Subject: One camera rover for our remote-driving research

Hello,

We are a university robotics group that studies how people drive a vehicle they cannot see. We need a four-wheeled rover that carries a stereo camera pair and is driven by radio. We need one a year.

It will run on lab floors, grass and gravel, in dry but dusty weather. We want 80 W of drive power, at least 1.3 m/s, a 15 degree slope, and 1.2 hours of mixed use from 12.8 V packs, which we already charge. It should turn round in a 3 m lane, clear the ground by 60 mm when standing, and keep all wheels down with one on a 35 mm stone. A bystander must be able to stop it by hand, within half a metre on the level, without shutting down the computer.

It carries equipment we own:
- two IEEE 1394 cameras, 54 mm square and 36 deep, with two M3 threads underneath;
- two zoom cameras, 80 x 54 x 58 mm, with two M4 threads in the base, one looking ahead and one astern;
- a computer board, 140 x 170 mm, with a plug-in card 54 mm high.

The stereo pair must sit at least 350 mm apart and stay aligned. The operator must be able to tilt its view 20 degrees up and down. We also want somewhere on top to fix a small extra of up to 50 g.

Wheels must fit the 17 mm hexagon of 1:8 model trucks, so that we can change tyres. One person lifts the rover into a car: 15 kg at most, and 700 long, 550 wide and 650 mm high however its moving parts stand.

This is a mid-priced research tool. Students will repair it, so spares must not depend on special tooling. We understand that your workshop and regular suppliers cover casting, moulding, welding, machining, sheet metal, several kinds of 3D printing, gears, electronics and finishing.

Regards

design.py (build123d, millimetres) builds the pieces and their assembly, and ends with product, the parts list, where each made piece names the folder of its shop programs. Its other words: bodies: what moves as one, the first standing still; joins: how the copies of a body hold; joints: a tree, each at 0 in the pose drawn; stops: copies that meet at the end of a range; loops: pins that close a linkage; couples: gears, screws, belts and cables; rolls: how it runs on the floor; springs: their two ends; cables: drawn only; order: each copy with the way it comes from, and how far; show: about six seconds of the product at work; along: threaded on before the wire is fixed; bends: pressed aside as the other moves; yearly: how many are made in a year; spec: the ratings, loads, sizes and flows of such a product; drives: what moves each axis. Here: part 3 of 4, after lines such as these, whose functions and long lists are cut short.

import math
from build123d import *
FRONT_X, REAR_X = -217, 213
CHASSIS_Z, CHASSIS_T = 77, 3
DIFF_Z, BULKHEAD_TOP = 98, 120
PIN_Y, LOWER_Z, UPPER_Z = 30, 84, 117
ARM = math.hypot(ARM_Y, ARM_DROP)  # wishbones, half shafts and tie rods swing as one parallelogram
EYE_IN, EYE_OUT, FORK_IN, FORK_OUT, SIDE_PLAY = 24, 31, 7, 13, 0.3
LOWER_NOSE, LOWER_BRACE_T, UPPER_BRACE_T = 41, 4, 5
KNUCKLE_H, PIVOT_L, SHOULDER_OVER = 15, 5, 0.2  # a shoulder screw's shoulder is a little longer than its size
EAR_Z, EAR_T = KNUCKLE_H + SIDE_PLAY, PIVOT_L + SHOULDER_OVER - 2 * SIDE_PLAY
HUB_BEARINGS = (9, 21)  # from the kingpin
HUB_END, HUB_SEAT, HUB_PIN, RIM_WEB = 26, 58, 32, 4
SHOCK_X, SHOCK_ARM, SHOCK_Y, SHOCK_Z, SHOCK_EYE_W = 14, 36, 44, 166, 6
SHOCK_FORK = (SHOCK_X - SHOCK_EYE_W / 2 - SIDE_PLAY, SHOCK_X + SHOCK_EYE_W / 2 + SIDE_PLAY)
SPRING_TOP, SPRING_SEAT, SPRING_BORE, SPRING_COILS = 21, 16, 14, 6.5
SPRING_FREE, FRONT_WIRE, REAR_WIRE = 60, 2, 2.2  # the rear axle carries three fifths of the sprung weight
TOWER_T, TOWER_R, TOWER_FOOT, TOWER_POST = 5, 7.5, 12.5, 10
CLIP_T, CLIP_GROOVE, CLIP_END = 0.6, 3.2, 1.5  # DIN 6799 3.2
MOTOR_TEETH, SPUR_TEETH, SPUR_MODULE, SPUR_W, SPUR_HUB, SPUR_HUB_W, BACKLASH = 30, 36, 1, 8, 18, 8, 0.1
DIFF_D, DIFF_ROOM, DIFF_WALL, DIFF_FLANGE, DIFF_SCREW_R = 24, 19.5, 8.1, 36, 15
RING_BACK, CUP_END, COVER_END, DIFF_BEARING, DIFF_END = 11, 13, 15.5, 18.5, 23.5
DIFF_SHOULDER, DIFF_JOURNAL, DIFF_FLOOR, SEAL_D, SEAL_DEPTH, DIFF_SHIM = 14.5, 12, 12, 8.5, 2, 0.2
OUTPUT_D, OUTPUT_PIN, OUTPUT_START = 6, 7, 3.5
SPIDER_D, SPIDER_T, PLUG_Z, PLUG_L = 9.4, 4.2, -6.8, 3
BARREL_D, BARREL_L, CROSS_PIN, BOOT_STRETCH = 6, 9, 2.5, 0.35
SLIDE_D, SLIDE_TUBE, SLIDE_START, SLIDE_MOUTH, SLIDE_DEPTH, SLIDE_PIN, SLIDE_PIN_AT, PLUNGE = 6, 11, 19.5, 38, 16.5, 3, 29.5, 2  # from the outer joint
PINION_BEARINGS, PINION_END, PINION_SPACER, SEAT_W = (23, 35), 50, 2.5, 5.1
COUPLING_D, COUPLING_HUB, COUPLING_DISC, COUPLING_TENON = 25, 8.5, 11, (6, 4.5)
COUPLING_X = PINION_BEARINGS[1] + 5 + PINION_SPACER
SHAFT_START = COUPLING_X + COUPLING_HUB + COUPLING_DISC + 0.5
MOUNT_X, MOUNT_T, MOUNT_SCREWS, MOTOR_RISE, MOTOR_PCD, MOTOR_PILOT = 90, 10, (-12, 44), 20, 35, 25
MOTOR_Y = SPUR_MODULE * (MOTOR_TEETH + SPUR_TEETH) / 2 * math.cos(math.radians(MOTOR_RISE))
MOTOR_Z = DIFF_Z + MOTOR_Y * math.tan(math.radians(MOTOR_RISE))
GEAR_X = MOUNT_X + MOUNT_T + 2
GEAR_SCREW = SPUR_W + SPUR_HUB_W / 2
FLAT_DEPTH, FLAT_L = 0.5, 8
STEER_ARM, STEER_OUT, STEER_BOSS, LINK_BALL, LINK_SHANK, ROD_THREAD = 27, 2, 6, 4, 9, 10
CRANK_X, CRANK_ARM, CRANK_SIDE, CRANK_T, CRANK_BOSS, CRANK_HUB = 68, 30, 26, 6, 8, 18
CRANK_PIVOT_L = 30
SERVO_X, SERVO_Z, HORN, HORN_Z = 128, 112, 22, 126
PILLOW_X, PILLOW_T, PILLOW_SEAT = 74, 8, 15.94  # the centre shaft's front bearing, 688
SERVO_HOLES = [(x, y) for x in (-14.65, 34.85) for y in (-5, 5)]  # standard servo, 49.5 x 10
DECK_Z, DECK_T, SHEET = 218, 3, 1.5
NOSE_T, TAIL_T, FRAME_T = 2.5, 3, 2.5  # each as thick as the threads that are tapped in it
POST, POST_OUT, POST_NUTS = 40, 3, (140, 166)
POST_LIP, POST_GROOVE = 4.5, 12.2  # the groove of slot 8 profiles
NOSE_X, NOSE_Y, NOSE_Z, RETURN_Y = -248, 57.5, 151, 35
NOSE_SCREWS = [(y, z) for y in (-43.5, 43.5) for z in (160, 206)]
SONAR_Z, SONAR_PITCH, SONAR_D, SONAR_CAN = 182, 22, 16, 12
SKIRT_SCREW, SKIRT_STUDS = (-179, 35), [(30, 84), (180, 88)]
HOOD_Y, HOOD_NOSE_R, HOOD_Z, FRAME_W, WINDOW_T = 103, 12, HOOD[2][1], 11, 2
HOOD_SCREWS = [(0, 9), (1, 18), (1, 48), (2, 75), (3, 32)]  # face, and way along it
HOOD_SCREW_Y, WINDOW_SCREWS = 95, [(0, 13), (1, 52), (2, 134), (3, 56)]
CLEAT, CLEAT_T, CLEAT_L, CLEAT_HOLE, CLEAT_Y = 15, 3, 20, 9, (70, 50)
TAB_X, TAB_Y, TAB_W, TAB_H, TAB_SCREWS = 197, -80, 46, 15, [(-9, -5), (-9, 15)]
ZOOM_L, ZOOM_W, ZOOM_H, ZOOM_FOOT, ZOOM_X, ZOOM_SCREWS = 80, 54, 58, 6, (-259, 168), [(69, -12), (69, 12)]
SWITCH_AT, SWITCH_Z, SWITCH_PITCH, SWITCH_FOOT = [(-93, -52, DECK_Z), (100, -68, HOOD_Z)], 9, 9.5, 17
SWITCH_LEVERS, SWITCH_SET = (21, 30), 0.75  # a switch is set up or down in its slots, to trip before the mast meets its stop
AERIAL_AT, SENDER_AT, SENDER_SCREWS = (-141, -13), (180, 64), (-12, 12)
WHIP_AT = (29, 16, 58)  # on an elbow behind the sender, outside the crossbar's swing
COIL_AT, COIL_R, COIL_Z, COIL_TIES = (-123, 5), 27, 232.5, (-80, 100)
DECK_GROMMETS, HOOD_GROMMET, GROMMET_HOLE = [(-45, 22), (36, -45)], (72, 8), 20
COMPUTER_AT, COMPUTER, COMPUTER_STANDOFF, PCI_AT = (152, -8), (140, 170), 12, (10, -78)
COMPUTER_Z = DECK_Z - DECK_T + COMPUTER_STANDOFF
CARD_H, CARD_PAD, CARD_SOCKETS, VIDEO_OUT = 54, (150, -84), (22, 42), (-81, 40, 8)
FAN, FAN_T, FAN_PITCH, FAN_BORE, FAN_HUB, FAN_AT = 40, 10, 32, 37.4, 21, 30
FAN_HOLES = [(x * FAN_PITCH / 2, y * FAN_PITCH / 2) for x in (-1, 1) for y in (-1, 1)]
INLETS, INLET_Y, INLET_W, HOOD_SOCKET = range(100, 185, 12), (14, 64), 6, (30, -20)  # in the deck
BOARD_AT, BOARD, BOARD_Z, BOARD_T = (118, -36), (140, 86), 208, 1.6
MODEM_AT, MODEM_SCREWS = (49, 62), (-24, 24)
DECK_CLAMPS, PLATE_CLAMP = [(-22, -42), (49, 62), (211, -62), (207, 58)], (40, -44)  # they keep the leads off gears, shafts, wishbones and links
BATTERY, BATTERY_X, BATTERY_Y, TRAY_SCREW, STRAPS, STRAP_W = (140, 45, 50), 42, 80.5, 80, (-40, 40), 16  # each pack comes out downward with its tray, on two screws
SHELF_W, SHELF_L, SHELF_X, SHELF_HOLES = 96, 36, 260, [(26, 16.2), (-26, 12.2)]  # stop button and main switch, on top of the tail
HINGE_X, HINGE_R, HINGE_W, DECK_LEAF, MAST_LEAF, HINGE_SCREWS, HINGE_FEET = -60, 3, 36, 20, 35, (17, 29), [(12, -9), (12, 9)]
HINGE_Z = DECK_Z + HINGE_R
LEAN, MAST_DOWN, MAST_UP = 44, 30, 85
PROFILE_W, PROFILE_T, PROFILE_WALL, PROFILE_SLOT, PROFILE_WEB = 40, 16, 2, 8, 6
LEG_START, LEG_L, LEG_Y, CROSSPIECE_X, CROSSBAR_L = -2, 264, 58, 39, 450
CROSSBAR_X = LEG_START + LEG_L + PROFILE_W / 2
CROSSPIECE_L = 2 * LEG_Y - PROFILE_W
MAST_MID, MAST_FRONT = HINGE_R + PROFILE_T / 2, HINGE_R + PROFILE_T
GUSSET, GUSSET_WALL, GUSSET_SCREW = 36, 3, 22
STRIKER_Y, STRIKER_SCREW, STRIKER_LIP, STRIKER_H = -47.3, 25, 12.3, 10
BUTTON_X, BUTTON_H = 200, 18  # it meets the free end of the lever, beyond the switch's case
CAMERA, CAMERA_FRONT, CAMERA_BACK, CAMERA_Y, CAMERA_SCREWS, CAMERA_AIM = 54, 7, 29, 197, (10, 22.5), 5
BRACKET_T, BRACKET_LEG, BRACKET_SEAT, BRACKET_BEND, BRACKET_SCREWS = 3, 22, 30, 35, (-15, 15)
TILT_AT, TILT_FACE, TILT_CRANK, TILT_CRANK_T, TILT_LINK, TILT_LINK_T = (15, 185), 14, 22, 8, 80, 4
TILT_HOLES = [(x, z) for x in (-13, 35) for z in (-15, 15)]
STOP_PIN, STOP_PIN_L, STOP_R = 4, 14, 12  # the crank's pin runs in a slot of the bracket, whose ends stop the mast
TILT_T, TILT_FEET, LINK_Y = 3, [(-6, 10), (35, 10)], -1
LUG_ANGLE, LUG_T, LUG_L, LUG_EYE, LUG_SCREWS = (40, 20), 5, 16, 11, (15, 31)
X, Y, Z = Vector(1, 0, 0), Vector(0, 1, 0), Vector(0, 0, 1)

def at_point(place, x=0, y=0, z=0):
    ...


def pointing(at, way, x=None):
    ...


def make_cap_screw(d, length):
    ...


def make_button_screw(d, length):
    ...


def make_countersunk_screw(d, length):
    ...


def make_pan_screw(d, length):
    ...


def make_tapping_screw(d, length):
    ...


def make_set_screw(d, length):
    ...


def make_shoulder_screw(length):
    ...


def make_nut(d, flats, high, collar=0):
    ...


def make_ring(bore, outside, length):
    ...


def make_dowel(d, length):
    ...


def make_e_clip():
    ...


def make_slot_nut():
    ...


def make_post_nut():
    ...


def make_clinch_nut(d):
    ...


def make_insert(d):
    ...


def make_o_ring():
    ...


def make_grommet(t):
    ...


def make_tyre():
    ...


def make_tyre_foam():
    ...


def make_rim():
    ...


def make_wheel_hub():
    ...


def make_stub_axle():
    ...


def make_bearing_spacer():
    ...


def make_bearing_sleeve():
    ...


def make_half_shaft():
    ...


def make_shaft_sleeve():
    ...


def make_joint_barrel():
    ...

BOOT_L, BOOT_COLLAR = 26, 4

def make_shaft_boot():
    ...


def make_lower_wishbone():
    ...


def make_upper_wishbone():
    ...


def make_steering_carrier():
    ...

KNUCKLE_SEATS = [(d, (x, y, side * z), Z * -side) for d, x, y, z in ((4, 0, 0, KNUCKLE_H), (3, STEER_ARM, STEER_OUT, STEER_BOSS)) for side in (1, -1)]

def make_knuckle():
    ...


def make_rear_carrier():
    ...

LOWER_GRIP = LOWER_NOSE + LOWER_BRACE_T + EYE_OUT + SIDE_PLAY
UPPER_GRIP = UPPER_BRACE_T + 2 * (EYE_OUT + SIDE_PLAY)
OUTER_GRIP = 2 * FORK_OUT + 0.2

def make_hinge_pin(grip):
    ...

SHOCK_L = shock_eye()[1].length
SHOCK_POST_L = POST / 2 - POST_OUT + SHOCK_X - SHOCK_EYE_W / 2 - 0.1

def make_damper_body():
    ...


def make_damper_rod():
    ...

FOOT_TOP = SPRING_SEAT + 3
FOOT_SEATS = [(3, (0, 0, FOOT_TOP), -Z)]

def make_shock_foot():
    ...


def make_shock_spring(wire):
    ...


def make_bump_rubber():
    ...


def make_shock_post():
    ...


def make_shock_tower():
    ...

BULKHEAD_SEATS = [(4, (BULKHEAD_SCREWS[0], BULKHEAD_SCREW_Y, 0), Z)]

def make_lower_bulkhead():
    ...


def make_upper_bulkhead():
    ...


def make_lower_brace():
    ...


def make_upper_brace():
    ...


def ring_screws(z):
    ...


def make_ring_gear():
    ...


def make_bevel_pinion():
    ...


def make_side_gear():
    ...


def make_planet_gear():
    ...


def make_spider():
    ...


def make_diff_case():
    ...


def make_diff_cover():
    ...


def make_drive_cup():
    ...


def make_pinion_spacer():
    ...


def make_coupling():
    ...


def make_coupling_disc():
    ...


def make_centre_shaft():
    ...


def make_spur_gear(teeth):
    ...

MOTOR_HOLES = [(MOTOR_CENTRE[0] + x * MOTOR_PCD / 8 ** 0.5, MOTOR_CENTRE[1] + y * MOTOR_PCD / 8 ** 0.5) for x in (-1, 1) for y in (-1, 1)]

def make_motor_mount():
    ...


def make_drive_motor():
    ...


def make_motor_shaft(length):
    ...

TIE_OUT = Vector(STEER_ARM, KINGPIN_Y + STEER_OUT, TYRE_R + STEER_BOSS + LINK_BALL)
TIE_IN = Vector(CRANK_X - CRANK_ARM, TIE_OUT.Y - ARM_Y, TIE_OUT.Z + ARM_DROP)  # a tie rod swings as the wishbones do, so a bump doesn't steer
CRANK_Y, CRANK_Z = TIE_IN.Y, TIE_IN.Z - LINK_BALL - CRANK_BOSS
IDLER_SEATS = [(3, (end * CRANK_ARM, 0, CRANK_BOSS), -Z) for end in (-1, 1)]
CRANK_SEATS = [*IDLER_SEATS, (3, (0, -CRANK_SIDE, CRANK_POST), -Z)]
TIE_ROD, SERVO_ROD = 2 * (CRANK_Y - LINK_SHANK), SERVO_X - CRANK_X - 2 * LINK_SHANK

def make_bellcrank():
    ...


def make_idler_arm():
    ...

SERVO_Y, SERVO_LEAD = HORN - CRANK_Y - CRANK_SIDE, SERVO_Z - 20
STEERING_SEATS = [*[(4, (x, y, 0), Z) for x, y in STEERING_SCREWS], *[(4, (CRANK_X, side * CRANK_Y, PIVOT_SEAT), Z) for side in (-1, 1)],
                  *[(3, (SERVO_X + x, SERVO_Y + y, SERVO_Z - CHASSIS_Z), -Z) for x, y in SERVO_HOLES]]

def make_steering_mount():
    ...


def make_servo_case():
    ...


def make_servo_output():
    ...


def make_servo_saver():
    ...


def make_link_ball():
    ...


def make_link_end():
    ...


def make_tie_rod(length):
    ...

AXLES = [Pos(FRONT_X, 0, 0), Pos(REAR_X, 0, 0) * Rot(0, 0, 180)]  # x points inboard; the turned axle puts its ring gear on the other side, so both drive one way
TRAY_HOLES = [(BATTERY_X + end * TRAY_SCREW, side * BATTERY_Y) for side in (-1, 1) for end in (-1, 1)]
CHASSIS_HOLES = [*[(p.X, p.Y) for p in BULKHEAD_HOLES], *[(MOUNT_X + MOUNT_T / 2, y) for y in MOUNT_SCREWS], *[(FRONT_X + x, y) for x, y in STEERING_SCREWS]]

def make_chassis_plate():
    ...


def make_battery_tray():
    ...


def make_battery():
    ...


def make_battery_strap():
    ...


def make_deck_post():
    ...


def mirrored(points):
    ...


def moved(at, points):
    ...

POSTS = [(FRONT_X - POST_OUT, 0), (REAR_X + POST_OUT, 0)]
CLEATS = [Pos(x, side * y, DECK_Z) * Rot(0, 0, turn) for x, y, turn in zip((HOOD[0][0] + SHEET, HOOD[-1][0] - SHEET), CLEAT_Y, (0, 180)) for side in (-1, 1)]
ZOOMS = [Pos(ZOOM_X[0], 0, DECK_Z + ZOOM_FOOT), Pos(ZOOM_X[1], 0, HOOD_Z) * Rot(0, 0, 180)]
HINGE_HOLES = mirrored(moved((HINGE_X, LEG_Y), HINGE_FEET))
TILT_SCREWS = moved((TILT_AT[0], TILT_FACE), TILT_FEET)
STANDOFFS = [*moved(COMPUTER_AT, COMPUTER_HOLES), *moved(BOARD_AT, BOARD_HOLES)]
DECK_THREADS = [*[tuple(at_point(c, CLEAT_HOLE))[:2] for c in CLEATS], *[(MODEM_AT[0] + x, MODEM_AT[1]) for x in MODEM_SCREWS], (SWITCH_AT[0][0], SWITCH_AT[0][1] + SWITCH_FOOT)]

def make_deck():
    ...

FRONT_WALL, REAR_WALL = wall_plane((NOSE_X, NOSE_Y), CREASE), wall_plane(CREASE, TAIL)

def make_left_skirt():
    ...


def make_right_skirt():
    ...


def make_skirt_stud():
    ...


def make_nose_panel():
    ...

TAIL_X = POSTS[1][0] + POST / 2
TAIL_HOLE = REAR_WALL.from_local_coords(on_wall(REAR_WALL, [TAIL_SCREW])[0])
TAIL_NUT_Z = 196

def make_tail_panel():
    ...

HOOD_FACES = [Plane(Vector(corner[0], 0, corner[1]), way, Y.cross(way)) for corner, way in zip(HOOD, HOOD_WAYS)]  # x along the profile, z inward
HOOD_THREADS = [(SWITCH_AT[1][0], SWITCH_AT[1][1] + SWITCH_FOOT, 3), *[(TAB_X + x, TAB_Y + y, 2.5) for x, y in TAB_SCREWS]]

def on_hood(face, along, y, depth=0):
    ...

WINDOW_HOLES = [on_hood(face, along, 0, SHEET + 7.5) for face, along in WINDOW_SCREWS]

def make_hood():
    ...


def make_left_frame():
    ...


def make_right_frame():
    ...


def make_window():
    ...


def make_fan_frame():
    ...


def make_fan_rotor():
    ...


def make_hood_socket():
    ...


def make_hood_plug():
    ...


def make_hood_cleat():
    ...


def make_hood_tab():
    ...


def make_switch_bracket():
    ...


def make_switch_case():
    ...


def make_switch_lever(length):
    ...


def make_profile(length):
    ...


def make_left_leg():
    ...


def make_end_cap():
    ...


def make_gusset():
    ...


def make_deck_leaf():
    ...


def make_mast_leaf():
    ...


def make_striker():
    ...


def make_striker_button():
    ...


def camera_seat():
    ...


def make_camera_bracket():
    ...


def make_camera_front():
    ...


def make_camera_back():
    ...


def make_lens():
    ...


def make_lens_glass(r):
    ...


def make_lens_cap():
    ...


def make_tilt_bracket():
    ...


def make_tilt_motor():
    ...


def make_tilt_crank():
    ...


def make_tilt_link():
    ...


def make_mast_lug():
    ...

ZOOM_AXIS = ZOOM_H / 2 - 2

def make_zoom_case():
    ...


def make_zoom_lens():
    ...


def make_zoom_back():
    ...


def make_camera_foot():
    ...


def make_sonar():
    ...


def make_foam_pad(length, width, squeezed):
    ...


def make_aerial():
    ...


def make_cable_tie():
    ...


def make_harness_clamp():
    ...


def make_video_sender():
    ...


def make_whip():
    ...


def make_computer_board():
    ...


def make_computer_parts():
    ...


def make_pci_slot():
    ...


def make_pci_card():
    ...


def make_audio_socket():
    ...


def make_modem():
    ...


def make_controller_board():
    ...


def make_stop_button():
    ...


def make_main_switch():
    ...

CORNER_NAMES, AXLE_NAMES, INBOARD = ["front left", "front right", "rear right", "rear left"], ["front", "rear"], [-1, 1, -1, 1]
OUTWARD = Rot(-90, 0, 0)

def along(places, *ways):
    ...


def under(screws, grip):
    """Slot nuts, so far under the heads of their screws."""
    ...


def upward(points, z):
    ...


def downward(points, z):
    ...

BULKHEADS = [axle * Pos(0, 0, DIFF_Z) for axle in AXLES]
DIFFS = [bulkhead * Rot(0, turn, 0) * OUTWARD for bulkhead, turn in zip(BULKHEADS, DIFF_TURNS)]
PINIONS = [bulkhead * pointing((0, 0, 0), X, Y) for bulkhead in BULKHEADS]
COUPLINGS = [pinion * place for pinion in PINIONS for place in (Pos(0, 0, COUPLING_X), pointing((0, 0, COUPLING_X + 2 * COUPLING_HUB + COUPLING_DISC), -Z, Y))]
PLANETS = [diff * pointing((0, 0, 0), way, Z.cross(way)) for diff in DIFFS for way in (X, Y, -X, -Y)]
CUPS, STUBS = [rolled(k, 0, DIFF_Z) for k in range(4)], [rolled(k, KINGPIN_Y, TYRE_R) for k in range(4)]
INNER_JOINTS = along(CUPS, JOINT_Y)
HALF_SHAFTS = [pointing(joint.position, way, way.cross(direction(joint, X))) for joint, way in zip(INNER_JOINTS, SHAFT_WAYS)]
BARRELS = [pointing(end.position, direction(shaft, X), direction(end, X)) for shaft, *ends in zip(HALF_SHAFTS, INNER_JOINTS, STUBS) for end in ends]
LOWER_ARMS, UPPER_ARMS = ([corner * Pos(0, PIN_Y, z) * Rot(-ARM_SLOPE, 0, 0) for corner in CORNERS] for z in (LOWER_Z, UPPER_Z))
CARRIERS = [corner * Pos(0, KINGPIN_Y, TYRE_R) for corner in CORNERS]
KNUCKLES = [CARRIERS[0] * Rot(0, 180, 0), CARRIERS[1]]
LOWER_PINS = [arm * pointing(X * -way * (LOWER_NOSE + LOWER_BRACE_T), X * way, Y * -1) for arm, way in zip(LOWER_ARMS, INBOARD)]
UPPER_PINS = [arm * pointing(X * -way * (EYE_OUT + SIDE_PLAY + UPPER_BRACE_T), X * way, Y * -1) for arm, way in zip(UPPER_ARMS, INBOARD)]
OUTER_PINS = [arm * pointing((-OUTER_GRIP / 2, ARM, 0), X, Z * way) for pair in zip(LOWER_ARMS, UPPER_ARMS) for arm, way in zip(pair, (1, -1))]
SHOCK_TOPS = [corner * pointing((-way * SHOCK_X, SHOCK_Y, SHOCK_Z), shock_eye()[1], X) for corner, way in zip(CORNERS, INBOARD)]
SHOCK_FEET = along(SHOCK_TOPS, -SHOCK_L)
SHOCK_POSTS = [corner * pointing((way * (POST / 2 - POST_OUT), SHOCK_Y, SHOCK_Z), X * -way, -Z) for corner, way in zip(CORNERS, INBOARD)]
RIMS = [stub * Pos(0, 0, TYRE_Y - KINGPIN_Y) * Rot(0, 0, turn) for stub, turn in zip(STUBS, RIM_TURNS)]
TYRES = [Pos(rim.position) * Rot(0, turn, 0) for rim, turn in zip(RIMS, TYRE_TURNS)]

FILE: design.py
POST_SCREWS = [axle * pointing((POST / 2 - POST_OUT + TOWER_T, 0, z), X, Z) for axle in AXLES for z in POST_NUTS]

MOUNT = Plane.YZ.offset(MOUNT_X).location * Pos(0, CHASSIS_Z, 0)
MOTOR = pointing((MOUNT_X, MOTOR_Y, MOTOR_Z), X, Z)
MOTOR_SHAFT = MOTOR * Rot(0, 0, -4)
SPUR, MOTOR_PINION = pointing((GEAR_X, 0, DIFF_Z), X, Z), MOTOR_SHAFT * Pos(0, 0, GEAR_X - MOUNT_X)

STEERING = AXLES[0] * Pos(0, 0, CHASSIS_Z)
BELLCRANK, IDLER = (AXLES[0] * Pos(CRANK_X, side * CRANK_Y, CRANK_Z) for side in (-1, 1))
SERVO = AXLES[0] * Pos(SERVO_X, SERVO_Y, SERVO_Z)
LINK_POINTS = [*[[Vector(FRONT_X + p.X, side * p.Y, p.Z) for p in (TIE_IN, TIE_OUT)] for side in (-1, 1)],
               [Vector(FRONT_X + x, SERVO_Y - HORN, HORN_Z - LINK_BALL) for x in (SERVO_X, CRANK_X)], [at_point(lever, CRANK_ARM, 0, CRANK_BOSS + LINK_BALL) for lever in (BELLCRANK, IDLER)]]
LINK_RODS = ["Tie rod-1", "Tie rod-2", "Servo rod-1", "Tie rod-3"]
LINK_ENDS = [pointing(a, (b - a).cross(Z).cross(b - a), b - a) for pair in LINK_POINTS for a, b in (pair, pair[::-1])]
LINK_BALLS = [Pos(end.position) for end in LINK_ENDS]
TIE_RODS = [LINK_ENDS[2 * n] * Pos(((LINK_POINTS[n][1] - LINK_POINTS[n][0]).length - TIE_ROD) / 2, 0, 0) for n in (0, 1, 3)]

MAST = Pos(HINGE_X, 0, HINGE_Z) * Rot(0, -LEAN, 0)
GUSSETS = [MAST * Pos(x, y, MAST_MID) * Rot(0, 0, turn) for x, y, turn in [(LEG_START + LEG_L, -LEG_Y - PROFILE_W / 2, 180), (LEG_START + LEG_L, LEG_Y + PROFILE_W / 2, 90),
                                                                          (CROSSPIECE_X + PROFILE_W / 2, -CROSSPIECE_L / 2, 0), (CROSSPIECE_X + PROFILE_W / 2, CROSSPIECE_L / 2, -90)]]
GUSSET_SCREWS = [gusset * place for gusset in GUSSETS for place in (pointing((GUSSET_SCREW, GUSSET_WALL, 0), Y, X), pointing((GUSSET_WALL, GUSSET_SCREW, 0), X, Y))]
LEAF_SCREWS = [MAST * place for place in downward([(x, side * LEG_Y) for side in (-1, 1) for x in HINGE_SCREWS], 0)]
BRACKETS = [MAST * pointing((CROSSBAR_X + PROFILE_W / 2, side * CAMERA_Y, HINGE_R), X, Y) for side in (-1, 1)]
BRACKET_BOLTS = [bracket * Pos(x, PROFILE_T / 2, BRACKET_T) for bracket in BRACKETS for x in BRACKET_SCREWS]
CAMERAS = [bracket * camera_seat().location * pointing((CAMERA / 2, BRACKET_SEAT, BRACKET_T + CAMERA / 2), Y, X) for bracket in BRACKETS]
CAMERA_BOLTS = [camera * pointing((0, CAMERA / 2 + BRACKET_T, -z), Y, X) for camera in CAMERAS for z in CAMERA_SCREWS]

LUG, STRIKER, BUTTON = MAST * Pos(CROSSPIECE_X, LINK_Y, HINGE_R) * Rot(0, 180, 0), MAST * Pos(0, STRIKER_Y, MAST_FRONT), MAST * Pos(BUTTON_X, -LEG_Y, HINGE_R) * Rot(180, 0, 0)
LUG_BOLTS = [LUG * Pos(0, y, LUG_T) for y in LUG_SCREWS]
TILT = Pos(TILT_AT[0], TILT_FACE, TILT_AT[1])


def tilt_linkage(lean):
    """The lug's eye, and the crank's angle from the tail upward, with the mast at that lean."""
    eye = at_point(Pos(HINGE_X, LINK_Y, HINGE_Z) * Rot(0, -lean, 0), CROSSPIECE_X, 0, HINGE_R - LUG_EYE)
    x, z = eye.X - TILT_AT[0], eye.Z - TILT_AT[1]
    return eye, math.degrees(math.atan2(z, x) + math.acos((TILT_CRANK ** 2 + x * x + z * z - TILT_LINK ** 2) / (2 * TILT_CRANK * math.hypot(x, z))))


TILT_EYE, TILT_ANGLE = tilt_linkage(LEAN)
TILT_ENDS = [tilt_linkage(lean)[1] for lean in (MAST_UP, MAST_DOWN)]
CRANK = pointing((TILT_AT[0], LINK_Y + TILT_CRANK_T, TILT_AT[1]), -Y, X) * Rot(0, 0, TILT_ANGLE - 90)
CRANK_PIN = at_point(CRANK, 0, TILT_CRANK, TILT_CRANK_T)
TILT_SHAFT = CRANK * Pos(0, 0, LINK_Y + TILT_CRANK_T - TILT_FACE) * Rot(0, 0, -90)

SWITCH_BRACKETS = [Pos(*at) for at in SWITCH_AT]
SWITCHES = [bracket * Pos(0, SHEET, SWITCH_Z) for bracket in SWITCH_BRACKETS]
SWITCH_SCREWS = [bracket * pointing((side * SWITCH_PITCH / 2, 0, SWITCH_Z), -Y, X) for bracket in SWITCH_BRACKETS for side in (-1, 1)]
TRAYS = [Pos(BATTERY_X, side * BATTERY_Y, CHASSIS_Z - CHASSIS_T - SHEET) for side in (-1, 1)]
MOTHERBOARD, CONTROLLER = Pos(*COMPUTER_AT, COMPUTER_Z + BOARD_T), Pos(*BOARD_AT, BOARD_Z) * Rot(180, 0, 0)
PANEL, SOCKET = [Pos(SHELF_X, y, DECK_Z) for y, _ in SHELF_HOLES], Pos(*HOOD_SOCKET, DECK_Z)
FAN_PLACE = HOOD_FACES[3].location * Pos(FAN_AT, 0, SHEET)
HOOD_BOLTS = [pointing(on_hood(face, way, side * HOOD_SCREW_Y), -HOOD_FACES[face].z_dir) for side in (-1, 1) for face, way in HOOD_SCREWS]
TAIL_BOLTS = [pointing((TAIL_HOLE.X, side * TAIL_HOLE.Y, TAIL_HOLE.Z), (-REAR_WALL.z_dir.X, -side * REAR_WALL.z_dir.Y, 0)) for side in (-1, 1)]
TAIL_BOLT = pointing((TAIL_X + TAIL_T, 0, TAIL_NUT_Z), X, Z)
SONAR_X = NOSE_X + SHEET + NOSE_T
UNDERSIDE, DECK_UNDER, ROOF_UNDER = CHASSIS_Z - CHASSIS_T, DECK_Z - DECK_T, HOOD_Z - SHEET
CLAMPS = downward(DECK_CLAMPS, DECK_UNDER) + upward([PLATE_CLAMP], CHASSIS_Z)
CLIPS = [*along(LOWER_PINS, -CLIP_T, LOWER_GRIP), *along(UPPER_PINS, -CLIP_T, UPPER_GRIP), *along(OUTER_PINS, -CLIP_T, OUTER_GRIP), *along(SHOCK_POSTS, SHOCK_POST_L + SHOCK_EYE_W + 0.2)]
HUB_RINGS, PINION_RINGS, DIFF_RINGS = along(STUBS, *HUB_BEARINGS), along(PINIONS, *PINION_BEARINGS), along(CUPS, DIFF_BEARING)
SHAFT_RINGS = [pointing((x, 0, DIFF_Z), X, Z) for x in (MOUNT_X + MOUNT_T - 5, FRONT_X + PILLOW_X)]
ACROSS = Rot(0, 90, 0)
CROSS_PINS = [joint * ACROSS * Pos(0, 0, -7) for pair in zip(INNER_JOINTS, STUBS) for joint in pair]
GEAR_SCREWS = [gear * Pos(0, 0, GEAR_SCREW) * ACROSS * Pos(0, 0, 9 - FLAT_DEPTH) for gear in (SPUR, MOTOR_PINION)] + [CRANK * pointing((0, FLAT_DEPTH - 9, TILT_CRANK_T / 2), -Y)]
KINGPINS = [carrier * Rot(turn, 0, 0) * Pos(0, 0, EAR_Z + EAR_T + SIDE_PLAY) for carrier in CARRIERS[:2] for turn in (0, 180)]

SEATED = [("Upper bulkhead", BULKHEADS, BULKHEAD_SEATS), ("Knuckle", KNUCKLES, KNUCKLE_SEATS), ("Shock foot", SHOCK_FEET, FOOT_SEATS), ("Steering mount", [STEERING], STEERING_SEATS),
          ("Bellcrank", [BELLCRANK], CRANK_SEATS), ("Idler arm", [IDLER], IDLER_SEATS)]
INSERTS = {d: [(f"{host}-{n}", place * pointing(at, -way)) for host, places, seats in SEATED for n, place in enumerate(places, 1) for size, at, way in seats if size == d] for d in (3, 4)}


def on_coil(angle, out, z):
    """On the spare cable that lies coiled on the front deck."""
    return Vector(*COIL_AT, z) + X.rotate(Axis.Z, angle) * (COIL_R + out)


def fitted(part, places):
    return [place * part for place in places]


if __name__ == "__main__":
    assembly = Compound(children=[
        Pos(0, 0, CHASSIS_Z) * make_chassis_plate(),  # Chassis plate
        *fitted(make_lower_bulkhead(), BULKHEADS),  # Lower bulkhead
        *fitted(make_upper_bulkhead(), BULKHEADS),  # Upper bulkhead
        *fitted(make_countersunk_screw(4, 35), downward(CHASSIS_HOLES[:2], UNDERSIDE)),  # Bulkhead screw
        *fitted(make_countersunk_screw(4, 60), downward(CHASSIS_HOLES[2:4], UNDERSIDE)),  # Post foot screw
        *fitted(make_countersunk_screw(4, 60), downward(CHASSIS_HOLES[4:8], UNDERSIDE)),  # Tower screw
        *fitted(make_countersunk_screw(4, 10), downward(CHASSIS_HOLES[8:], UNDERSIDE)),  # Chassis screw
        *fitted(make_nut(4, 7, 3.2, 1.8), upward(CHASSIS_HOLES[4:8], BULKHEAD_TOP + TOWER_T)),  # Lock nut
        *fitted(make_lower_brace(), [axle * Pos(-LOWER_NOSE, 0, LOWER_Z) for axle in AXLES]),  # Lower brace
        *fitted(make_upper_brace(), [axle * Pos(-EYE_OUT - SIDE_PLAY, 0, UPPER_Z) for axle in AXLES]),  # Upper brace
        *fitted(make_shock_tower(), AXLES),  # Shock tower
        *fitted(make_diff_case(), DIFFS),  # Differential case
        *fitted(make_diff_cover(), DIFFS),  # Differential cover
        *fitted(make_ring_gear(), DIFFS),  # Ring gear
        *fitted(make_cap_screw(2, 8), [diff * Pos(point) for diff in DIFFS for point in ring_screws(COVER_END)]),  # Ring gear screw
        *fitted(make_side_gear(), CUPS),  # Side gear
        *fitted(make_planet_gear(), PLANETS),  # Planet gear
        *fitted(make_spider(), DIFFS),  # Spider
        *fitted(make_set_screw(3, PLUG_L), [diff * pointing((DIFF_D / 2, 0, PLUG_Z), X) for diff in DIFFS]),  # Grease plug
        *fitted(make_dowel(3, 24), along(PLANETS[::4], -12)),  # Long planet pin
        *fitted(make_dowel(3, 10), along(PLANETS[1::2], 2)),  # Short planet pin
        *fitted(make_drive_cup(), CUPS),  # Drive cup
        *fitted(make_dowel(2, 10), [cup * Pos(0, 0, OUTPUT_PIN) * ACROSS * Pos(0, 0, -5) for cup in CUPS]),  # Output pin
        *fitted(make_o_ring(), along(CUPS, DIFF_WALL + SEAL_DEPTH / 2)),  # Output seal
        *fitted(make_ring(DIFF_JOURNAL + 0.1, DIFF_SHOULDER, DIFF_SHIM), along(DIFF_RINGS, -DIFF_SHIM)),  # Differential shim
        *fitted(make_ring(12, 14.9, 5), DIFF_RINGS),  # Differential bearing inner
        *fitted(make_ring(15, 21, 5), DIFF_RINGS),  # Differential bearing outer
        *fitted(make_bevel_pinion(), PINIONS),  # Bevel pinion
        *fitted(make_ring(8, 10.6, 5), HUB_RINGS + PINION_RINGS + SHAFT_RINGS),  # Bearing inner
        *fitted(make_ring(10.7, 16, 5), HUB_RINGS + PINION_RINGS + SHAFT_RINGS),  # Bearing outer
        *fitted(make_pinion_spacer(), along(PINIONS, COUPLING_X - PINION_SPACER)),  # Pinion spacer
        *fitted(make_coupling(), COUPLINGS),  # Coupling
        *fitted(make_coupling_disc(), along(COUPLINGS[::2], COUPLING_HUB + COUPLING_DISC / 2)),  # Coupling disc
        *fitted(make_set_screw(4, 8), [hub * ACROSS * Pos(0, 0, 12 - FLAT_DEPTH) for hub in along(COUPLINGS, COUPLING_HUB / 2)]),  # Coupling screw
        pointing((FRONT_X + SHAFT_START, 0, DIFF_Z), X, Z) * make_centre_shaft(),  # Centre shaft
        SPUR * make_spur_gear(SPUR_TEETH),  # Spur gear
        MOTOR_PINION * make_spur_gear(MOTOR_TEETH),  # Motor pinion
        *fitted(make_set_screw(4, 5), GEAR_SCREWS),  # Hub screw
        MOUNT * make_motor_mount(),  # Motor mount
        MOTOR * make_drive_motor(),  # Drive motor
        MOTOR_SHAFT * make_motor_shaft(28),  # Drive motor shaft
        *fitted(make_countersunk_screw(4, 16), [MOUNT * place for place in upward(MOTOR_HOLES, MOUNT_T)]),  # Motor screw
        *fitted(make_half_shaft(), HALF_SHAFTS),  # Half shaft
        *fitted(make_shaft_sleeve(), [end * Rot(180, 0, 0) for end in along(HALF_SHAFTS, ARM)]),  # Shaft sleeve
        *fitted(make_dowel(SLIDE_PIN, 10), [place * OUTWARD * Pos(0, 0, -5) for place in along(HALF_SHAFTS, ARM - SLIDE_PIN_AT)]),  # Slide pin
        *fitted(make_joint_barrel(), BARRELS),  # Joint barrel
        *fitted(make_dowel(CROSS_PIN, 14), CROSS_PINS),  # Joint pin
        *fitted(make_shaft_boot(), along(HALF_SHAFTS, ARM - SLIDE_START - 0.5 - BOOT_L)),  # Shaft boot
        *fitted(make_stub_axle(), STUBS),  # Stub axle
        *fitted(make_bearing_spacer(), along(STUBS, HUB_BEARINGS[0] + 5) + along(PINIONS, PINION_BEARINGS[0] + 5)),  # Bearing spacer
        *fitted(make_bearing_sleeve(), along(STUBS, HUB_BEARINGS[0])),  # Bearing sleeve
        *fitted(make_wheel_hub(), along(STUBS, HUB_END)),  # Wheel hub
        *fitted(make_dowel(CROSS_PIN, 16), [stub * Pos(0, 0, HUB_PIN) * ACROSS * Pos(0, 0, -8) for stub in STUBS]),  # Hub pin
        *fitted(make_rim(), RIMS),  # Rim
        *fitted(make_tyre(), TYRES),  # Tyre
        *fitted(make_tyre_foam(), TYRES),  # Tyre foam
        *fitted(make_ring(8.4, 16, 1.6), along(STUBS, HUB_SEAT + RIM_WEB)),  # Wheel washer
        *fitted(make_nut(8, 13, 6.8, 2.4), along(STUBS, HUB_SEAT + RIM_WEB + 1.6)),  # Wheel nut
        *fitted(make_lower_wishbone(), LOWER_ARMS),  # Lower wishbone
        *fitted(make_upper_wishbone(), UPPER_ARMS),  # Upper wishbone
        *fitted(make_steering_carrier(), CARRIERS[:2]),  # Steering carrier
        *fitted(make_rear_carrier(), CARRIERS[2:]),  # Rear carrier
        *fitted(make_knuckle(), KNUCKLES),  # Knuckle
        *fitted(make_shoulder_screw(PIVOT_L), KINGPINS + [pointing(p - Y * (PIVOT_L + SHOULDER_OVER), -Y) for p in (CRANK_PIN, TILT_EYE)]),  # Pivot screw
        *fitted(make_hinge_pin(LOWER_GRIP), LOWER_PINS),  # Lower hinge pin
        *fitted(make_hinge_pin(UPPER_GRIP), UPPER_PINS),  # Upper hinge pin
        *fitted(make_hinge_pin(OUTER_GRIP), OUTER_PINS),  # Outer hinge pin
        *fitted(make_e_clip(), CLIPS),  # E-clip
        *fitted(make_damper_body(), SHOCK_TOPS),  # Damper body
        *fitted(make_damper_rod(), SHOCK_TOPS),  # Damper rod
        *fitted(make_shock_spring(FRONT_WIRE), along(SHOCK_FEET[:2], SPRING_SEAT)),  # Shock spring
        *fitted(make_shock_spring(REAR_WIRE), along(SHOCK_FEET[2:], SPRING_SEAT)),  # Rear shock spring
        *fitted(make_bump_rubber(), along(SHOCK_FEET, FOOT_TOP)),  # Bump rubber
        *fitted(make_shock_foot(), SHOCK_FEET),  # Shock foot
        *fitted(make_cap_screw(3, 40), [arm * pointing((-way * EYE_IN, SHOCK_ARM, 0), X * -way) for arm, way in zip(LOWER_ARMS, INBOARD)]),  # Shock screw
        *fitted(make_nut(3, 5.5, 2.4, 1.6), [arm * pointing((way * SHOCK_FORK[0], SHOCK_ARM, 0), X * way) for arm, way in zip(LOWER_ARMS, INBOARD)]),  # Shock nut
        *fitted(make_insert(3), [place for _, place in INSERTS[3]]),  # Small insert
        *fitted(make_insert(4), [place for _, place in INSERTS[4]]),  # Large insert
        *fitted(make_shock_post(), SHOCK_POSTS),  # Shock post
        *fitted(make_cap_screw(4, 12), [post * Rot(180, 0, 0) * Pos(0, 0, TOWER_T) for post in SHOCK_POSTS] + [BUTTON * Pos(0, 0, 3), *LUG_BOLTS, TAIL_BOLT]),  # Cap screw
        *fitted(make_cap_screw(4, 16), POST_SCREWS),  # Body screw
        STEERING * make_steering_mount(),  # Steering mount
        BELLCRANK * make_bellcrank(),  # Bellcrank
        IDLER * make_idler_arm(),  # Idler arm
        *fitted(make_shoulder_screw(CRANK_PIVOT_L), along([BELLCRANK, IDLER], CRANK_HUB + SIDE_PLAY)),  # Bellcrank pivot
        SERVO * make_servo_case(),  # Steering servo
        SERVO * make_servo_output(),  # Servo output
        SERVO * Pos(0, 0, 12) * Rot(0, 0, 180) * make_servo_saver(),  # Servo saver
        *fitted(make_cap_screw(3, 8), [SERVO * place for place in upward(SERVO_HOLES, 2.5) + [Pos(0, 0, 19)]]),  # Servo screw
        *fitted(make_link_ball(), LINK_BALLS),  # Link ball
        *fitted(make_link_end(), LINK_ENDS),  # Link end
        *fitted(make_cap_screw(3, 14), along([*LINK_BALLS[:4], LINK_BALLS[4] * Rot(180, 0, 0), *LINK_BALLS[5:]], LINK_BALL)),  # Link screw
        *fitted(make_tie_rod(TIE_ROD), TIE_RODS),  # Tie rod
        LINK_ENDS[4] * Pos(LINK_SHANK, 0, 0) * make_tie_rod(SERVO_ROD),  # Servo rod
        *fitted(make_battery_tray(), TRAYS),  # Battery tray
        *fitted(make_clinch_nut(4), upward(TRAY_HOLES, CHASSIS_Z)),  # Tray nut
        *fitted(make_button_screw(4, 8), downward(TRAY_HOLES, UNDERSIDE - SHEET)),  # Tray screw
        *fitted(make_battery(), along(TRAYS, SHEET)),  # Battery
        *fitted(make_battery_strap(), [tray * Pos(x, 0, 0) for tray in TRAYS for x in STRAPS]),  # Battery strap
        *fitted(make_deck_post(), [axle * Pos(-POST_OUT, 0, BULKHEAD_TOP) for axle in AXLES]),  # Deck post
        *fitted(make_button_screw(8, 16), upward(POSTS, DECK_Z)),  # Post screw
        Pos(0, 0, DECK_Z) * make_deck(),  # Deck
        make_left_skirt(),  # Left skirt
        make_right_skirt(),  # Right skirt
        *fitted(make_clinch_nut(5), downward(mirrored([SKIRT_SCREW]), DECK_UNDER - SHEET)),  # Skirt nut
        *fitted(make_button_screw(5, 8), upward(mirrored([SKIRT_SCREW]), DECK_Z)),  # Skirt screw
        *fitted(make_skirt_stud(), downward(mirrored(SKIRT_STUDS), DECK_UNDER)),  # Skirt stud
        Pos(NOSE_X + SHEET, 0, 0) * make_nose_panel(),  # Nose panel
        *fitted(make_pan_screw(2.5, 5), [pointing((NOSE_X, y, z), -X) for y, z in NOSE_SCREWS]),  # Nose screw
        Pos(SONAR_X, 0, SONAR_Z) * make_sonar(),  # Sonar
        pointing((SONAR_X + BOARD_T, 0, SONAR_Z), X, Z) * make_foam_pad(30, 18, POSTS[0][0] - POST / 2 - SONAR_X - BOARD_T),  # Sonar pad
        make_tail_panel(),  # Tail panel
        *fitted(make_pan_screw(3, 6), TAIL_BOLTS),  # Tail screw
        PANEL[0] * make_stop_button(),  # Stop button
        PANEL[0] * Pos(0, 0, -TAIL_T - 4) * make_nut(16, 19, 4),  # Stop button nut
        PANEL[1] * make_main_switch(),  # Main switch
        PANEL[1] * make_nut(12, 14, 2.5),  # Main switch nut
        SOCKET * make_hood_socket(),  # Hood socket
        SOCKET * make_hood_plug(),  # Hood plug
        SOCKET * Pos(0, 0, -DECK_T - 3) * make_nut(16, 19, 3),  # Socket nut
        *fitted(make_grommet(DECK_T), upward(DECK_GROMMETS, DECK_Z)),  # Deck grommet
        *fitted(make_ring(3, 4.2, COMPUTER_STANDOFF), upward(STANDOFFS[:4], DECK_UNDER)),  # Computer standoff
        *fitted(make_ring(3, 4.2, 10), downward(STANDOFFS[4:], DECK_Z)),  # Controller standoff
        MOTHERBOARD * Pos(0, 0, -BOARD_T) * make_computer_board(),  # Computer board
        MOTHERBOARD * make_computer_parts(),  # Computer parts
        MOTHERBOARD * Pos(*PCI_AT) * make_pci_slot(),  # PCI slot
        MOTHERBOARD * Pos(*PCI_AT) * make_pci_card(),  # Camera card
        MOTHERBOARD * Pos(-72, -47) * make_audio_socket(),  # Microphone socket
        MOTHERBOARD * Pos(-72, -58.5) * make_audio_socket(),  # Line socket
        MOTHERBOARD * Pos(-72, -70) * make_audio_socket(),  # Speaker socket
        CONTROLLER * make_controller_board(),  # Controller board
        *fitted(make_pan_screw(3, 6), upward(STANDOFFS[:4], COMPUTER_Z + BOARD_T) + downward(STANDOFFS[4:], BOARD_Z - BOARD_T)),  # Board screw
        Pos(*MODEM_AT, DECK_Z) * make_modem(),  # Radio modem
        *fitted(make_hood_cleat(), CLEATS),  # Hood cleat
        *fitted(make_button_screw(3, 6), upward(DECK_THREADS[:4], DECK_Z + CLEAT_T) + upward(DECK_THREADS[4:6], DECK_Z + 2) + [bracket * Pos(0, SWITCH_FOOT, SHEET) for bracket in SWITCH_BRACKETS]),  # Small screw
        make_hood(),  # Hood
        FAN_PLACE * make_fan_frame(),  # Fan
        FAN_PLACE * make_fan_rotor(),  # Fan rotor
        *fitted(make_button_screw(3, 16), [FAN_PLACE * place for place in downward(FAN_HOLES, -SHEET)]),  # Fan screw
        *fitted(make_nut(3, 5.5, 2.4, 1.6), [FAN_PLACE * place for place in upward(FAN_HOLES, FAN_T)]),  # Fan nut
        *fitted(make_clinch_nut(3), downward(HOOD_THREADS[:1], ROOF_UNDER)),  # Roof nut
        *fitted(make_clinch_nut(2.5), downward(HOOD_THREADS[1:], ROOF_UNDER)),  # Tab nut
        Pos(*CARD_PAD, ROOF_UNDER) * Rot(180, 0, 0) * make_foam_pad(40, 11, ROOF_UNDER - COMPUTER_Z - BOARD_T - CARD_H),  # Card pad
        make_left_frame(),  # Left window frame
        make_right_frame(),  # Right window frame
        *fitted(make_window(), [Pos(0, -HOOD_Y, 0), Pos(0, HOOD_Y + WINDOW_T, 0)]),  # Window
        *fitted(make_pan_screw(2.5, 5), HOOD_BOLTS + [cleat * pointing((-SHEET, 0, CLEAT_HOLE), -X) for cleat in CLEATS] + upward(HOOD_THREADS[1:], HOOD_Z + SHEET)),  # Hood screw
        *fitted(make_pan_screw(2.5, 5), [pointing(p + Y * side * (HOOD_Y + WINDOW_T), Y * side) for side in (-1, 1) for p in WINDOW_HOLES]),  # Window screw
        Pos(TAB_X, TAB_Y, HOOD_Z) * make_hood_tab(),  # Hood tab
        Pos(*HOOD_GROMMET, HOOD_Z) * make_grommet(SHEET),  # Hood grommet
        *fitted(make_zoom_case(), ZOOMS),  # Zoom camera
        *fitted(make_zoom_back(), ZOOMS),  # Zoom camera back
        *fitted(make_zoom_lens(), [zoom * pointing((7, 0, ZOOM_AXIS), -X) for zoom in ZOOMS]),  # Zoom lens
        *fitted(make_lens_glass(14.9), [zoom * pointing((3, 0, ZOOM_AXIS), -X) for zoom in ZOOMS]),  # Zoom glass
        ZOOMS[0] * make_camera_foot(),  # Camera foot
        *fitted(make_button_screw(4, 16), [ZOOMS[0] * place for place in downward(ZOOM_SCREWS, -ZOOM_FOOT - DECK_T)]),  # Foot screw
        Pos(*AERIAL_AT, DECK_Z) * make_aerial(),  # Aerial
        *fitted(make_cable_tie(), [Pos(on_coil(angle, -2.3, COIL_Z + 4.6)) * Rot(0, 0, angle) for angle in COIL_TIES]),  # Cable tie
        *fitted(make_harness_clamp(), CLAMPS),  # Harness clamp
        Pos(*SENDER_AT, HOOD_Z) * make_video_sender(),  # Video sender
        Pos(*SENDER_AT, HOOD_Z) * Pos(*WHIP_AT) * make_whip(),  # Sender whip
        *fitted(make_button_screw(3, 6), downward(moved(SENDER_AT, [(0, y) for y in SENDER_SCREWS]), ROOF_UNDER)),  # Sender screw
        *fitted(make_switch_bracket(), SWITCH_BRACKETS),  # Switch bracket
        *fitted(make_switch_case(), SWITCHES),  # Limit switch
        SWITCHES[0] * make_switch_lever(SWITCH_LEVERS[0]),  # Switch lever
        SWITCHES[1] * make_switch_lever(SWITCH_LEVERS[1]),  # Long switch lever
        *fitted(make_pan_screw(2, 10), SWITCH_SCREWS),  # Switch screw
        *fitted(make_nut(2, 4, 1.6), along(SWITCH_SCREWS, -SHEET - 8)),  # Switch nut
        TILT * make_tilt_bracket(),  # Tilt bracket
        TILT * make_tilt_motor(),  # Tilt motor
        TILT_SHAFT * make_motor_shaft(15),  # Tilt motor shaft
        *fitted(make_button_screw(4, 8), [TILT * pointing((x, -TILT_T, z), -Y) for x, z in TILT_HOLES] + [ZOOMS[1] * place for place in downward(ZOOM_SCREWS, -SHEET)]),  # Case screw
        *fitted(make_clinch_nut(4), downward(TILT_SCREWS, DECK_UNDER - TILT_T)),  # Bracket nut
        *fitted(make_button_screw(4, 8), upward(TILT_SCREWS + mirrored(SKIRT_STUDS), DECK_Z)),  # Deck screw
        *fitted(make_button_screw(3, 6), downward(HINGE_HOLES, DECK_UNDER)),  # Hinge screw
        CRANK * make_tilt_crank(),  # Tilt crank

        CRANK * Pos(0, STOP_R, TILT_CRANK_T - 0.5 - STOP_PIN_L) * make_dowel(STOP_PIN, STOP_PIN_L),  # Stop pin
        pointing(CRANK_PIN - Y * (PIVOT_L + SHOULDER_OVER - TILT_LINK_T) / 2, -Y, TILT_EYE - CRANK_PIN) * make_tilt_link(),  # Tilt link
        LUG * make_mast_lug(),  # Mast lug
        *fitted(make_deck_leaf(), upward(mirrored([(HINGE_X, LEG_Y)]), HINGE_Z)),  # Deck leaf
        *fitted(make_mast_leaf(), [MAST * Pos(0, side * LEG_Y, 0) for side in (-1, 1)]),  # Mast leaf
        *fitted(make_countersunk_screw(4, 10), LEAF_SCREWS),  # Leaf screw
        MAST * Pos(LEG_START, -LEG_Y, MAST_MID) * make_left_leg(),  # Left mast leg
        MAST * Pos(LEG_START, LEG_Y, MAST_MID) * make_profile(LEG_L),  # Right mast leg
        MAST * Pos(CROSSPIECE_X, -CROSSPIECE_L / 2, MAST_MID) * Rot(0, 0, 90) * make_profile(CROSSPIECE_L),  # Crosspiece
        MAST * Pos(CROSSBAR_X, -CROSSBAR_L / 2, MAST_MID) * Rot(0, 0, 90) * make_profile(CROSSBAR_L),  # Crossbar
        MAST * Pos(CROSSBAR_X, CROSSBAR_L / 2, MAST_MID) * Rot(0, 0, 90) * make_end_cap(),  # End cap
        *fitted(make_gusset(), GUSSETS),  # Gusset
        *fitted(make_button_screw(4, 10), GUSSET_SCREWS + BRACKET_BOLTS),  # Slot screw
        *fitted(make_slot_nut(), under(GUSSET_SCREWS + BRACKET_BOLTS + LEAF_SCREWS, 3 + PROFILE_WALL) + under(LUG_BOLTS, LUG_T + PROFILE_WALL) + under([BUTTON], PROFILE_WALL)),  # Mast nut
        *fitted(make_post_nut(), under(POST_SCREWS, TOWER_T + POST_LIP) + under([TAIL_BOLT], TAIL_T + POST_LIP)),  # Post nut
        STRIKER * make_striker(),  # Striker
        STRIKER * Pos(STRIKER_SCREW, 0, SHEET) * make_tapping_screw(2.9, 6.5),  # Striker screw
        BUTTON * make_striker_button(),  # Striker button
        *fitted(make_camera_bracket(), BRACKETS),  # Camera bracket
        *fitted(make_camera_front(), CAMERAS),  # Stereo camera front
        *fitted(make_camera_back(), CAMERAS),  # Stereo camera
        *fitted(make_button_screw(3, 8), CAMERA_BOLTS),  # Camera screw
        *fitted(make_lens(), along(CAMERAS, 5)),  # Lens
        *fitted(make_lens_glass(14), along(CAMERAS, 38)),  # Lens glass
        CAMERAS[0] * Pos(0, 0, 5) * make_lens_cap(),  # Lens cap
    ])


# The product

def made(material, finish, **more):
    return {"material": material, "finish": finish, **more}


def bought(name, finish, material, grams, *threads, **more):
    return {"bought": name, "finish": finish, "material": material, "grams": grams, **({"threads": list(threads)} if threads else {}), **more}


def thread(d, start, end, male=False, pitch=None):
    return {"male": male, "d": d, "pitch": pitch or {2: 0.4, 2.5: 0.45, 3: 0.5, 4: 0.7, 8: 1.25}[d], "from": list(start), "to": list(end)}


def copies(name, *numbers):
    return [f"{name}-{n}" for n in numbers]


def span(name, first, last):
    return copies(name, *range(first, last + 1))


def share(name, k, count, skip=0):
    """The copies of corner or axle k, where each has so many."""
    return span(name, skip + k * count + 1, skip + (k + 1) * count)


def each(k, *names):
    return [f"{name}-{k + 1}" for name in names]


SHEET_ALLOY, BAR_ALLOY, PROFILE_ALLOY, NYLON, SHAFT_STEEL, GEAR_STEEL = "aluminium 5052-H32", "aluminium 6061-T6", "aluminium 6063-T6", "PA12", "alloy steel 42CrMo4", "case-hardening steel 16MnCr5"
BLUE, BLACK = "#6878c0 paint", "black plastic"
DRIVE_MOTOR = "planetary gear motor 42 mm, 12 V, 80 W, 14:1, 570 rpm, 1.2 N m, with encoder and 0.1 N m power-off brake, 12 V 0.3 A"
TILT_MOTOR = "self-locking worm gear motor, 12 V, 1.6 A, 10 rpm, 3.5 N m, 8 mm D shaft, with Hall encoder"
SERVO_NAME, BALL_LINK = "hobby servo standard 65 g, digital, 6 V, 3.2 N m", "ball link M4, 6.8 mm ball, bore 3"
DAMPER, OLDHAM = "oil damper for 1:8 trucks, 13 mm body, stroke 17, with threaded preload collar", "Oldham coupling 25 x 28, bores 8, 4 N m"
FAN_NAME, GX16 = "fan 40 x 10, 12 V 1 W", "circular connector GX16, 8 poles, 5 A"
COMPUTER_NAME = "single board computer 140 x 170, 9 to 16 V, 25 W, with PCI slot, USB, RS-485 port, composite video output, memory, flash disk, converter and processor fan"
ZOOM_NAME, STEREO_NAME = "27x zoom camera 12 V 0.3 A, composite video, RS-485", "IEEE 1394 colour camera, C mount, 12 V 3 W"
LENS_NAME, SWITCH_NAME, HINGE_NAME = "C-mount lens 8 mm, manual focus and iris", "limit microswitch 20 x 10 with a leaf lever, 5 A", "steel hinge 36 wide, leaves 20 and 35 x 3, pin 3, drilled and tapped to order"
SENDER_NAME, TYRE_NAME = "video transmitter 12 V 0.2 A with whip aerial", "monster truck tyre 178 x 100, chevron tread, with foam insert"

PIECES = {
    **{name: made(SHEET_ALLOY, "aluminium") for name in ("Chassis plate", "Shock tower", "Battery tray", "Hood", "Left window frame", "Right window frame", "Hood tab", "Switch bracket",
                                                         "Tilt bracket", "Tilt link", "Striker", "Camera bracket", "Camera foot")},
    **{name: made(SHEET_ALLOY, BLUE) for name in ("Left skirt", "Right skirt", "Nose panel", "Tail panel")},
    **{name: made(PROFILE_ALLOY, "aluminium") for name in ("Deck post", "Hood cleat", "Mast lug", "Left mast leg", "Right mast leg", "Crosspiece", "Crossbar")},
    **{name: made(BAR_ALLOY, "aluminium") for name in ("Deck", "Motor mount", "Tilt crank", "Wheel hub", "Bearing spacer", "Pinion spacer", "Bearing sleeve", "Skirt stud", "Differential case", "Differential cover")},
    **{name: made(NYLON, BLACK) for name in ("Lower bulkhead", "Upper bulkhead", "Lower brace", "Upper brace", "Lower wishbone", "Upper wishbone", "Steering carrier", "Rear carrier", "Knuckle",
                                             "Shock foot", "Steering mount", "Bellcrank", "Idler arm")},
    **{name: made(SHAFT_STEEL, "blackened steel") for name in ("Drive cup", "Half shaft", "Shaft sleeve", "Stub axle", "Spur gear", "Motor pinion", "Joint barrel", "Spider")},
    **{name: made("stainless steel 303", "stainless steel") for name in ("Lower hinge pin", "Upper hinge pin", "Outer hinge pin", "Shock post", "Centre shaft")},
    "Tie rod": made("stainless steel 304", "stainless steel"),
    "Servo rod": made("stainless steel 304", "stainless steel"),
    "Rim": made("ABS", "chrome"),
    "Window": made("acrylic", "clear"),
    "Striker button": made("acetal (POM)", BLACK),
    "Shock spring": made("spring steel", "blackened steel"),
    "Rear shock spring": made("spring steel", "blackened steel"),
    "Controller board": made("FR4", "green"),
    **{name: {"bought": size, **({"finish": "zinc steel"} if size.startswith("ISO7380") else {})} for name, size in {
        "Bulkhead screw": "ISO10642 M4x35", "Post foot screw": "ISO10642 M4x60", "Tower screw": "ISO10642 M4x60", "Chassis screw": "ISO10642 M4x10", "Motor screw": "ISO10642 M4x16", "Leaf screw": "ISO10642 M4x10",
        "Ring gear screw": "ISO4762 M2x8", "Shock screw": "ISO4762 M3x40", "Cap screw": "ISO4762 M4x12", "Servo screw": "ISO4762 M3x8", "Link screw": "ISO4762 M3x14",
        "Body screw": "ISO4762 M4x16", "Tray screw": "ISO7380 M4x8", "Tray nut": "CLINCH M4", "Fan screw": "ISO7380 M3x16", "Fan nut": "ISO10511 M3",
        "Post screw": "ISO7380 M8x16", "Skirt screw": "ISO7380 M5x8", "Small screw": "ISO7380 M3x6", "Foot screw": "ISO7380 M4x16", "Sender screw": "ISO7380 M3x6", "Case screw": "ISO7380 M4x8",
        "Deck screw": "ISO7380 M4x8", "Hinge screw": "ISO7380 M3x6", "Slot screw": "ISO7380 M4x10", "Camera screw": "ISO7380 M3x8", "Nose screw": "ISO7045 M2.5x5", "Hood screw": "ISO7045 M2.5x5", "Window screw": "ISO7045 M2.5x5",
        "Tail screw": "ISO7045 M3x6", "Board screw": "ISO7045 M3x6", "Switch screw": "ISO7045 M2x10", "Coupling screw": "ISO4026 M4x8", "Hub screw": "ISO4026 M4x5",
        "Small insert": "INSERT M3x6", "Large insert": "INSERT M4x6", "Shock nut": "ISO10511 M3", "Grease plug": "ISO4026 M3x3", "Striker screw": "TAPPING 2.9x6.5", "Wheel washer": "ISO7089 M8",
        "Lock nut": "ISO10511 M4", "Wheel nut": "ISO7040 M8", "Switch nut": "ISO4032 M2", "Computer standoff": "STANDOFF M3x12", "Controller standoff": "STANDOFF M3x10",
        "Skirt nut": "CLINCH M5", "Bracket nut": "CLINCH M4", "Roof nut": "CLINCH M3", "Tab nut": "CLINCH M2.5",
        "E-clip": "DIN6799 3.2", "Output seal": "ORING 6x1.5", "Bearing inner": "BEARING 688", "Bearing outer": "BEARING 688",
        "Differential bearing inner": "BEARING 6801", "Differential bearing outer": "BEARING 6801"}.items()},
    **{name: bought(f"hardened dowel pin {d} m6 x {length}, steel, ISO 8734", "steel", "hardened steel", round(0.0062 * d * d * length, 1))
       for name, d, length in (("Long planet pin", 3, 24), ("Short planet pin", 3, 10), ("Output pin", 2, 10), ("Joint pin", CROSS_PIN, 14), ("Hub pin", CROSS_PIN, 16), ("Slide pin", SLIDE_PIN, 10), ("Stop pin", STOP_PIN, STOP_PIN_L))},
    "Ring gear": bought("case-hardened bevel ring gear, module 1, 36 teeth", "steel", GEAR_STEEL, 23, *[thread(2, point, point - Z * 4.2) for point in ring_screws(RING_BACK)]),
    "Bevel pinion": bought("case-hardened bevel pinion, module 1, 12 teeth, shaft 8", "steel", GEAR_STEEL, 17),
    "Side gear": bought("case-hardened bevel gear, module 0.75, 20 teeth", "steel", GEAR_STEEL, 4),
    "Planet gear": bought("case-hardened bevel gear, module 0.75, 10 teeth", "steel", GEAR_STEEL, 1),
    "Differential shim": bought("shim ring 12 x 14.5 x 0.2, picked to set the backlash", "steel", "steel", 0.1),
    "Coupling": bought(OLDHAM, "aluminium", "aluminium", 11, thread(4, (COUPLING_D / 2, 0, COUPLING_HUB / 2), (4, 0, COUPLING_HUB / 2))),
    "Coupling disc": bought(OLDHAM, BLACK, "acetal (POM)", 6),
    "Drive motor": bought(DRIVE_MOTOR, "nickel", "steel", 730, *[thread(4, (x, y, 0), (x, y, -8)) for x in (-MOTOR_PCD / 8 ** 0.5, MOTOR_PCD / 8 ** 0.5) for y in (-MOTOR_PCD / 8 ** 0.5, MOTOR_PCD / 8 ** 0.5)]),
    "Drive motor shaft": bought(DRIVE_MOTOR, "steel", "steel", 15),
    "Tilt motor": bought(TILT_MOTOR, "zinc alloy", "zinc alloy", 390, *[thread(4, (x, 0, z), (x, 6, z)) for x, z in TILT_HOLES]),
    "Tilt motor shaft": bought(TILT_MOTOR, "steel", "steel", 10),
    "Steering servo": bought(SERVO_NAME, BLACK, "PA6-GF30", 63),
    "Servo output": bought(SERVO_NAME, "brass", "brass", 2, thread(3, (0, 0, 15.4), (0, 0, 9.4))),
    "Servo saver": bought("sprung servo saver horn, 25 tooth spline", BLACK, "PA6-GF30", 5, thread(3, (0, HORN, HORN_Z - SERVO_Z - 12), (0, HORN, HORN_Z - SERVO_Z - 7))),
    "Link ball": bought(BALL_LINK, "steel", "steel", 0.7),
    "Link end": bought(BALL_LINK, BLACK, "PA6-GF30", 0.7, thread(4, (LINK_SHANK + 9, 0, 0), (LINK_SHANK - 1, 0, 0))),
    "Damper body": bought(DAMPER, "dark grey paint", "aluminium", 18),
    "Damper rod": bought(DAMPER, "chrome", "steel", 4, thread(3, (0, 0, 9 - SHOCK_L), (0, 0, 19 - SHOCK_L), male=True)),
    "Tyre": bought(TYRE_NAME, "#3a3532 rubber", "rubber NR", 340),
    "Tyre foam": bought(TYRE_NAME, "grey foam", "foam", 40),
    "Bump rubber": bought("rubber bump stop 11 x 12, bore 3", "black rubber", "rubber NBR", 1),
    "Shaft boot": bought("drive shaft bellows 7 x 11 x 26", "black rubber", "rubber CR", 1.5),
    "Pivot screw": bought("shoulder screw 5 x 5, M4", "blackened steel", "steel", 2.3, thread(4, (0, 0, -5.2), (0, 0, -11.2), male=True)),
    "Bellcrank pivot": bought("shoulder screw 5 x 30, M4", "blackened steel", "steel", 6.1, thread(4, (0, 0, -CRANK_PIVOT_L - SHOULDER_OVER), (0, 0, -CRANK_PIVOT_L - SHOULDER_OVER - 6), male=True)),
    "Mast nut": bought("square slot nut M4 for slot 8", "zinc steel", "mild steel", 3.4, thread(4, (0, 0, 0), (0, 0, -4))),
    "Post nut": bought("T-slot nut M4 for slot 8, 22 long, with guide rib and sprung ball", "zinc steel", "mild steel", 14.7, thread(4, (0, 0, 1.2), (0, 0, -6.4))),
    "End cap": bought("end cap for the 40 x 16 profile", BLACK, "PA6", 2),
    "Gusset": bought("die-cast corner bracket 36 x 36 x 16, with locating tabs for slot 8", "#8c8a88 paint", "aluminium A380", 14),
    "Deck leaf": bought(HINGE_NAME, "zinc steel", "steel", 27, *[thread(3, (x, y, -HINGE_R), (x, y, 0)) for x, y in HINGE_FEET]),
    "Mast leaf": bought(HINGE_NAME, "zinc steel", "steel", 26),
    "Battery": bought("LiFePO4 battery pack 12.8 V 5 Ah, 25 A, with protection board, thermistor, 25 A blade fuse and XT60 socket", "dark grey plastic", "PVC", 620),
    "Battery strap": bought("hook and loop strap 16 x 250", "black fabric", "fabric", 4),
    "Sonar": bought("ultrasonic range finder 5 V, I2C, 43 x 20", BLACK, "FR4", 12),
    "Sonar pad": bought("self-adhesive foam pad 30 x 18 x 3.5", "grey foam", "foam", 0.2, flexible=True),  # drawn squeezed by 31 %
    "Card pad": bought("self-adhesive foam pad 40 x 11 x 6", "grey foam", "foam", 0.3, flexible=True),  # drawn squeezed by 35 %; it keeps the card in its slot
    "Stop button": bought("emergency stop button 16 mm, 30 mm head, twist release, 1 NC, 3 A", "red plastic", "PA6", 22, thread(16, (0, 0, 0), (0, 0, -12), True, 1)),
    "Stop button nut": bought("panel nut M16 x 1", BLACK, "PA6", 1, thread(16, (0, 0, 0), (0, 0, 4), False, 1)),
    "Main switch": bought("toggle switch M12, on-off, DPST, 30 A", "nickel", "brass", 32, thread(12, (0, 0, -TAIL_T), (0, 0, 8), True, 0.75)),
    "Main switch nut": bought("panel nut M12 x 0.75", "nickel", "brass", 1.2, thread(12, (0, 0, 0), (0, 0, 2.5), False, 0.75)),
    "Hood socket": bought(GX16, "nickel", "zinc alloy", 9, thread(16, (0, 0, 0), (0, 0, -9), True, 1), thread(16, (0, 0, 2), (0, 0, 8), True, 1)),
    "Hood plug": bought(GX16, "nickel", "zinc alloy", 14, thread(16, (0, 0, 3), (0, 0, 8), False, 1)),
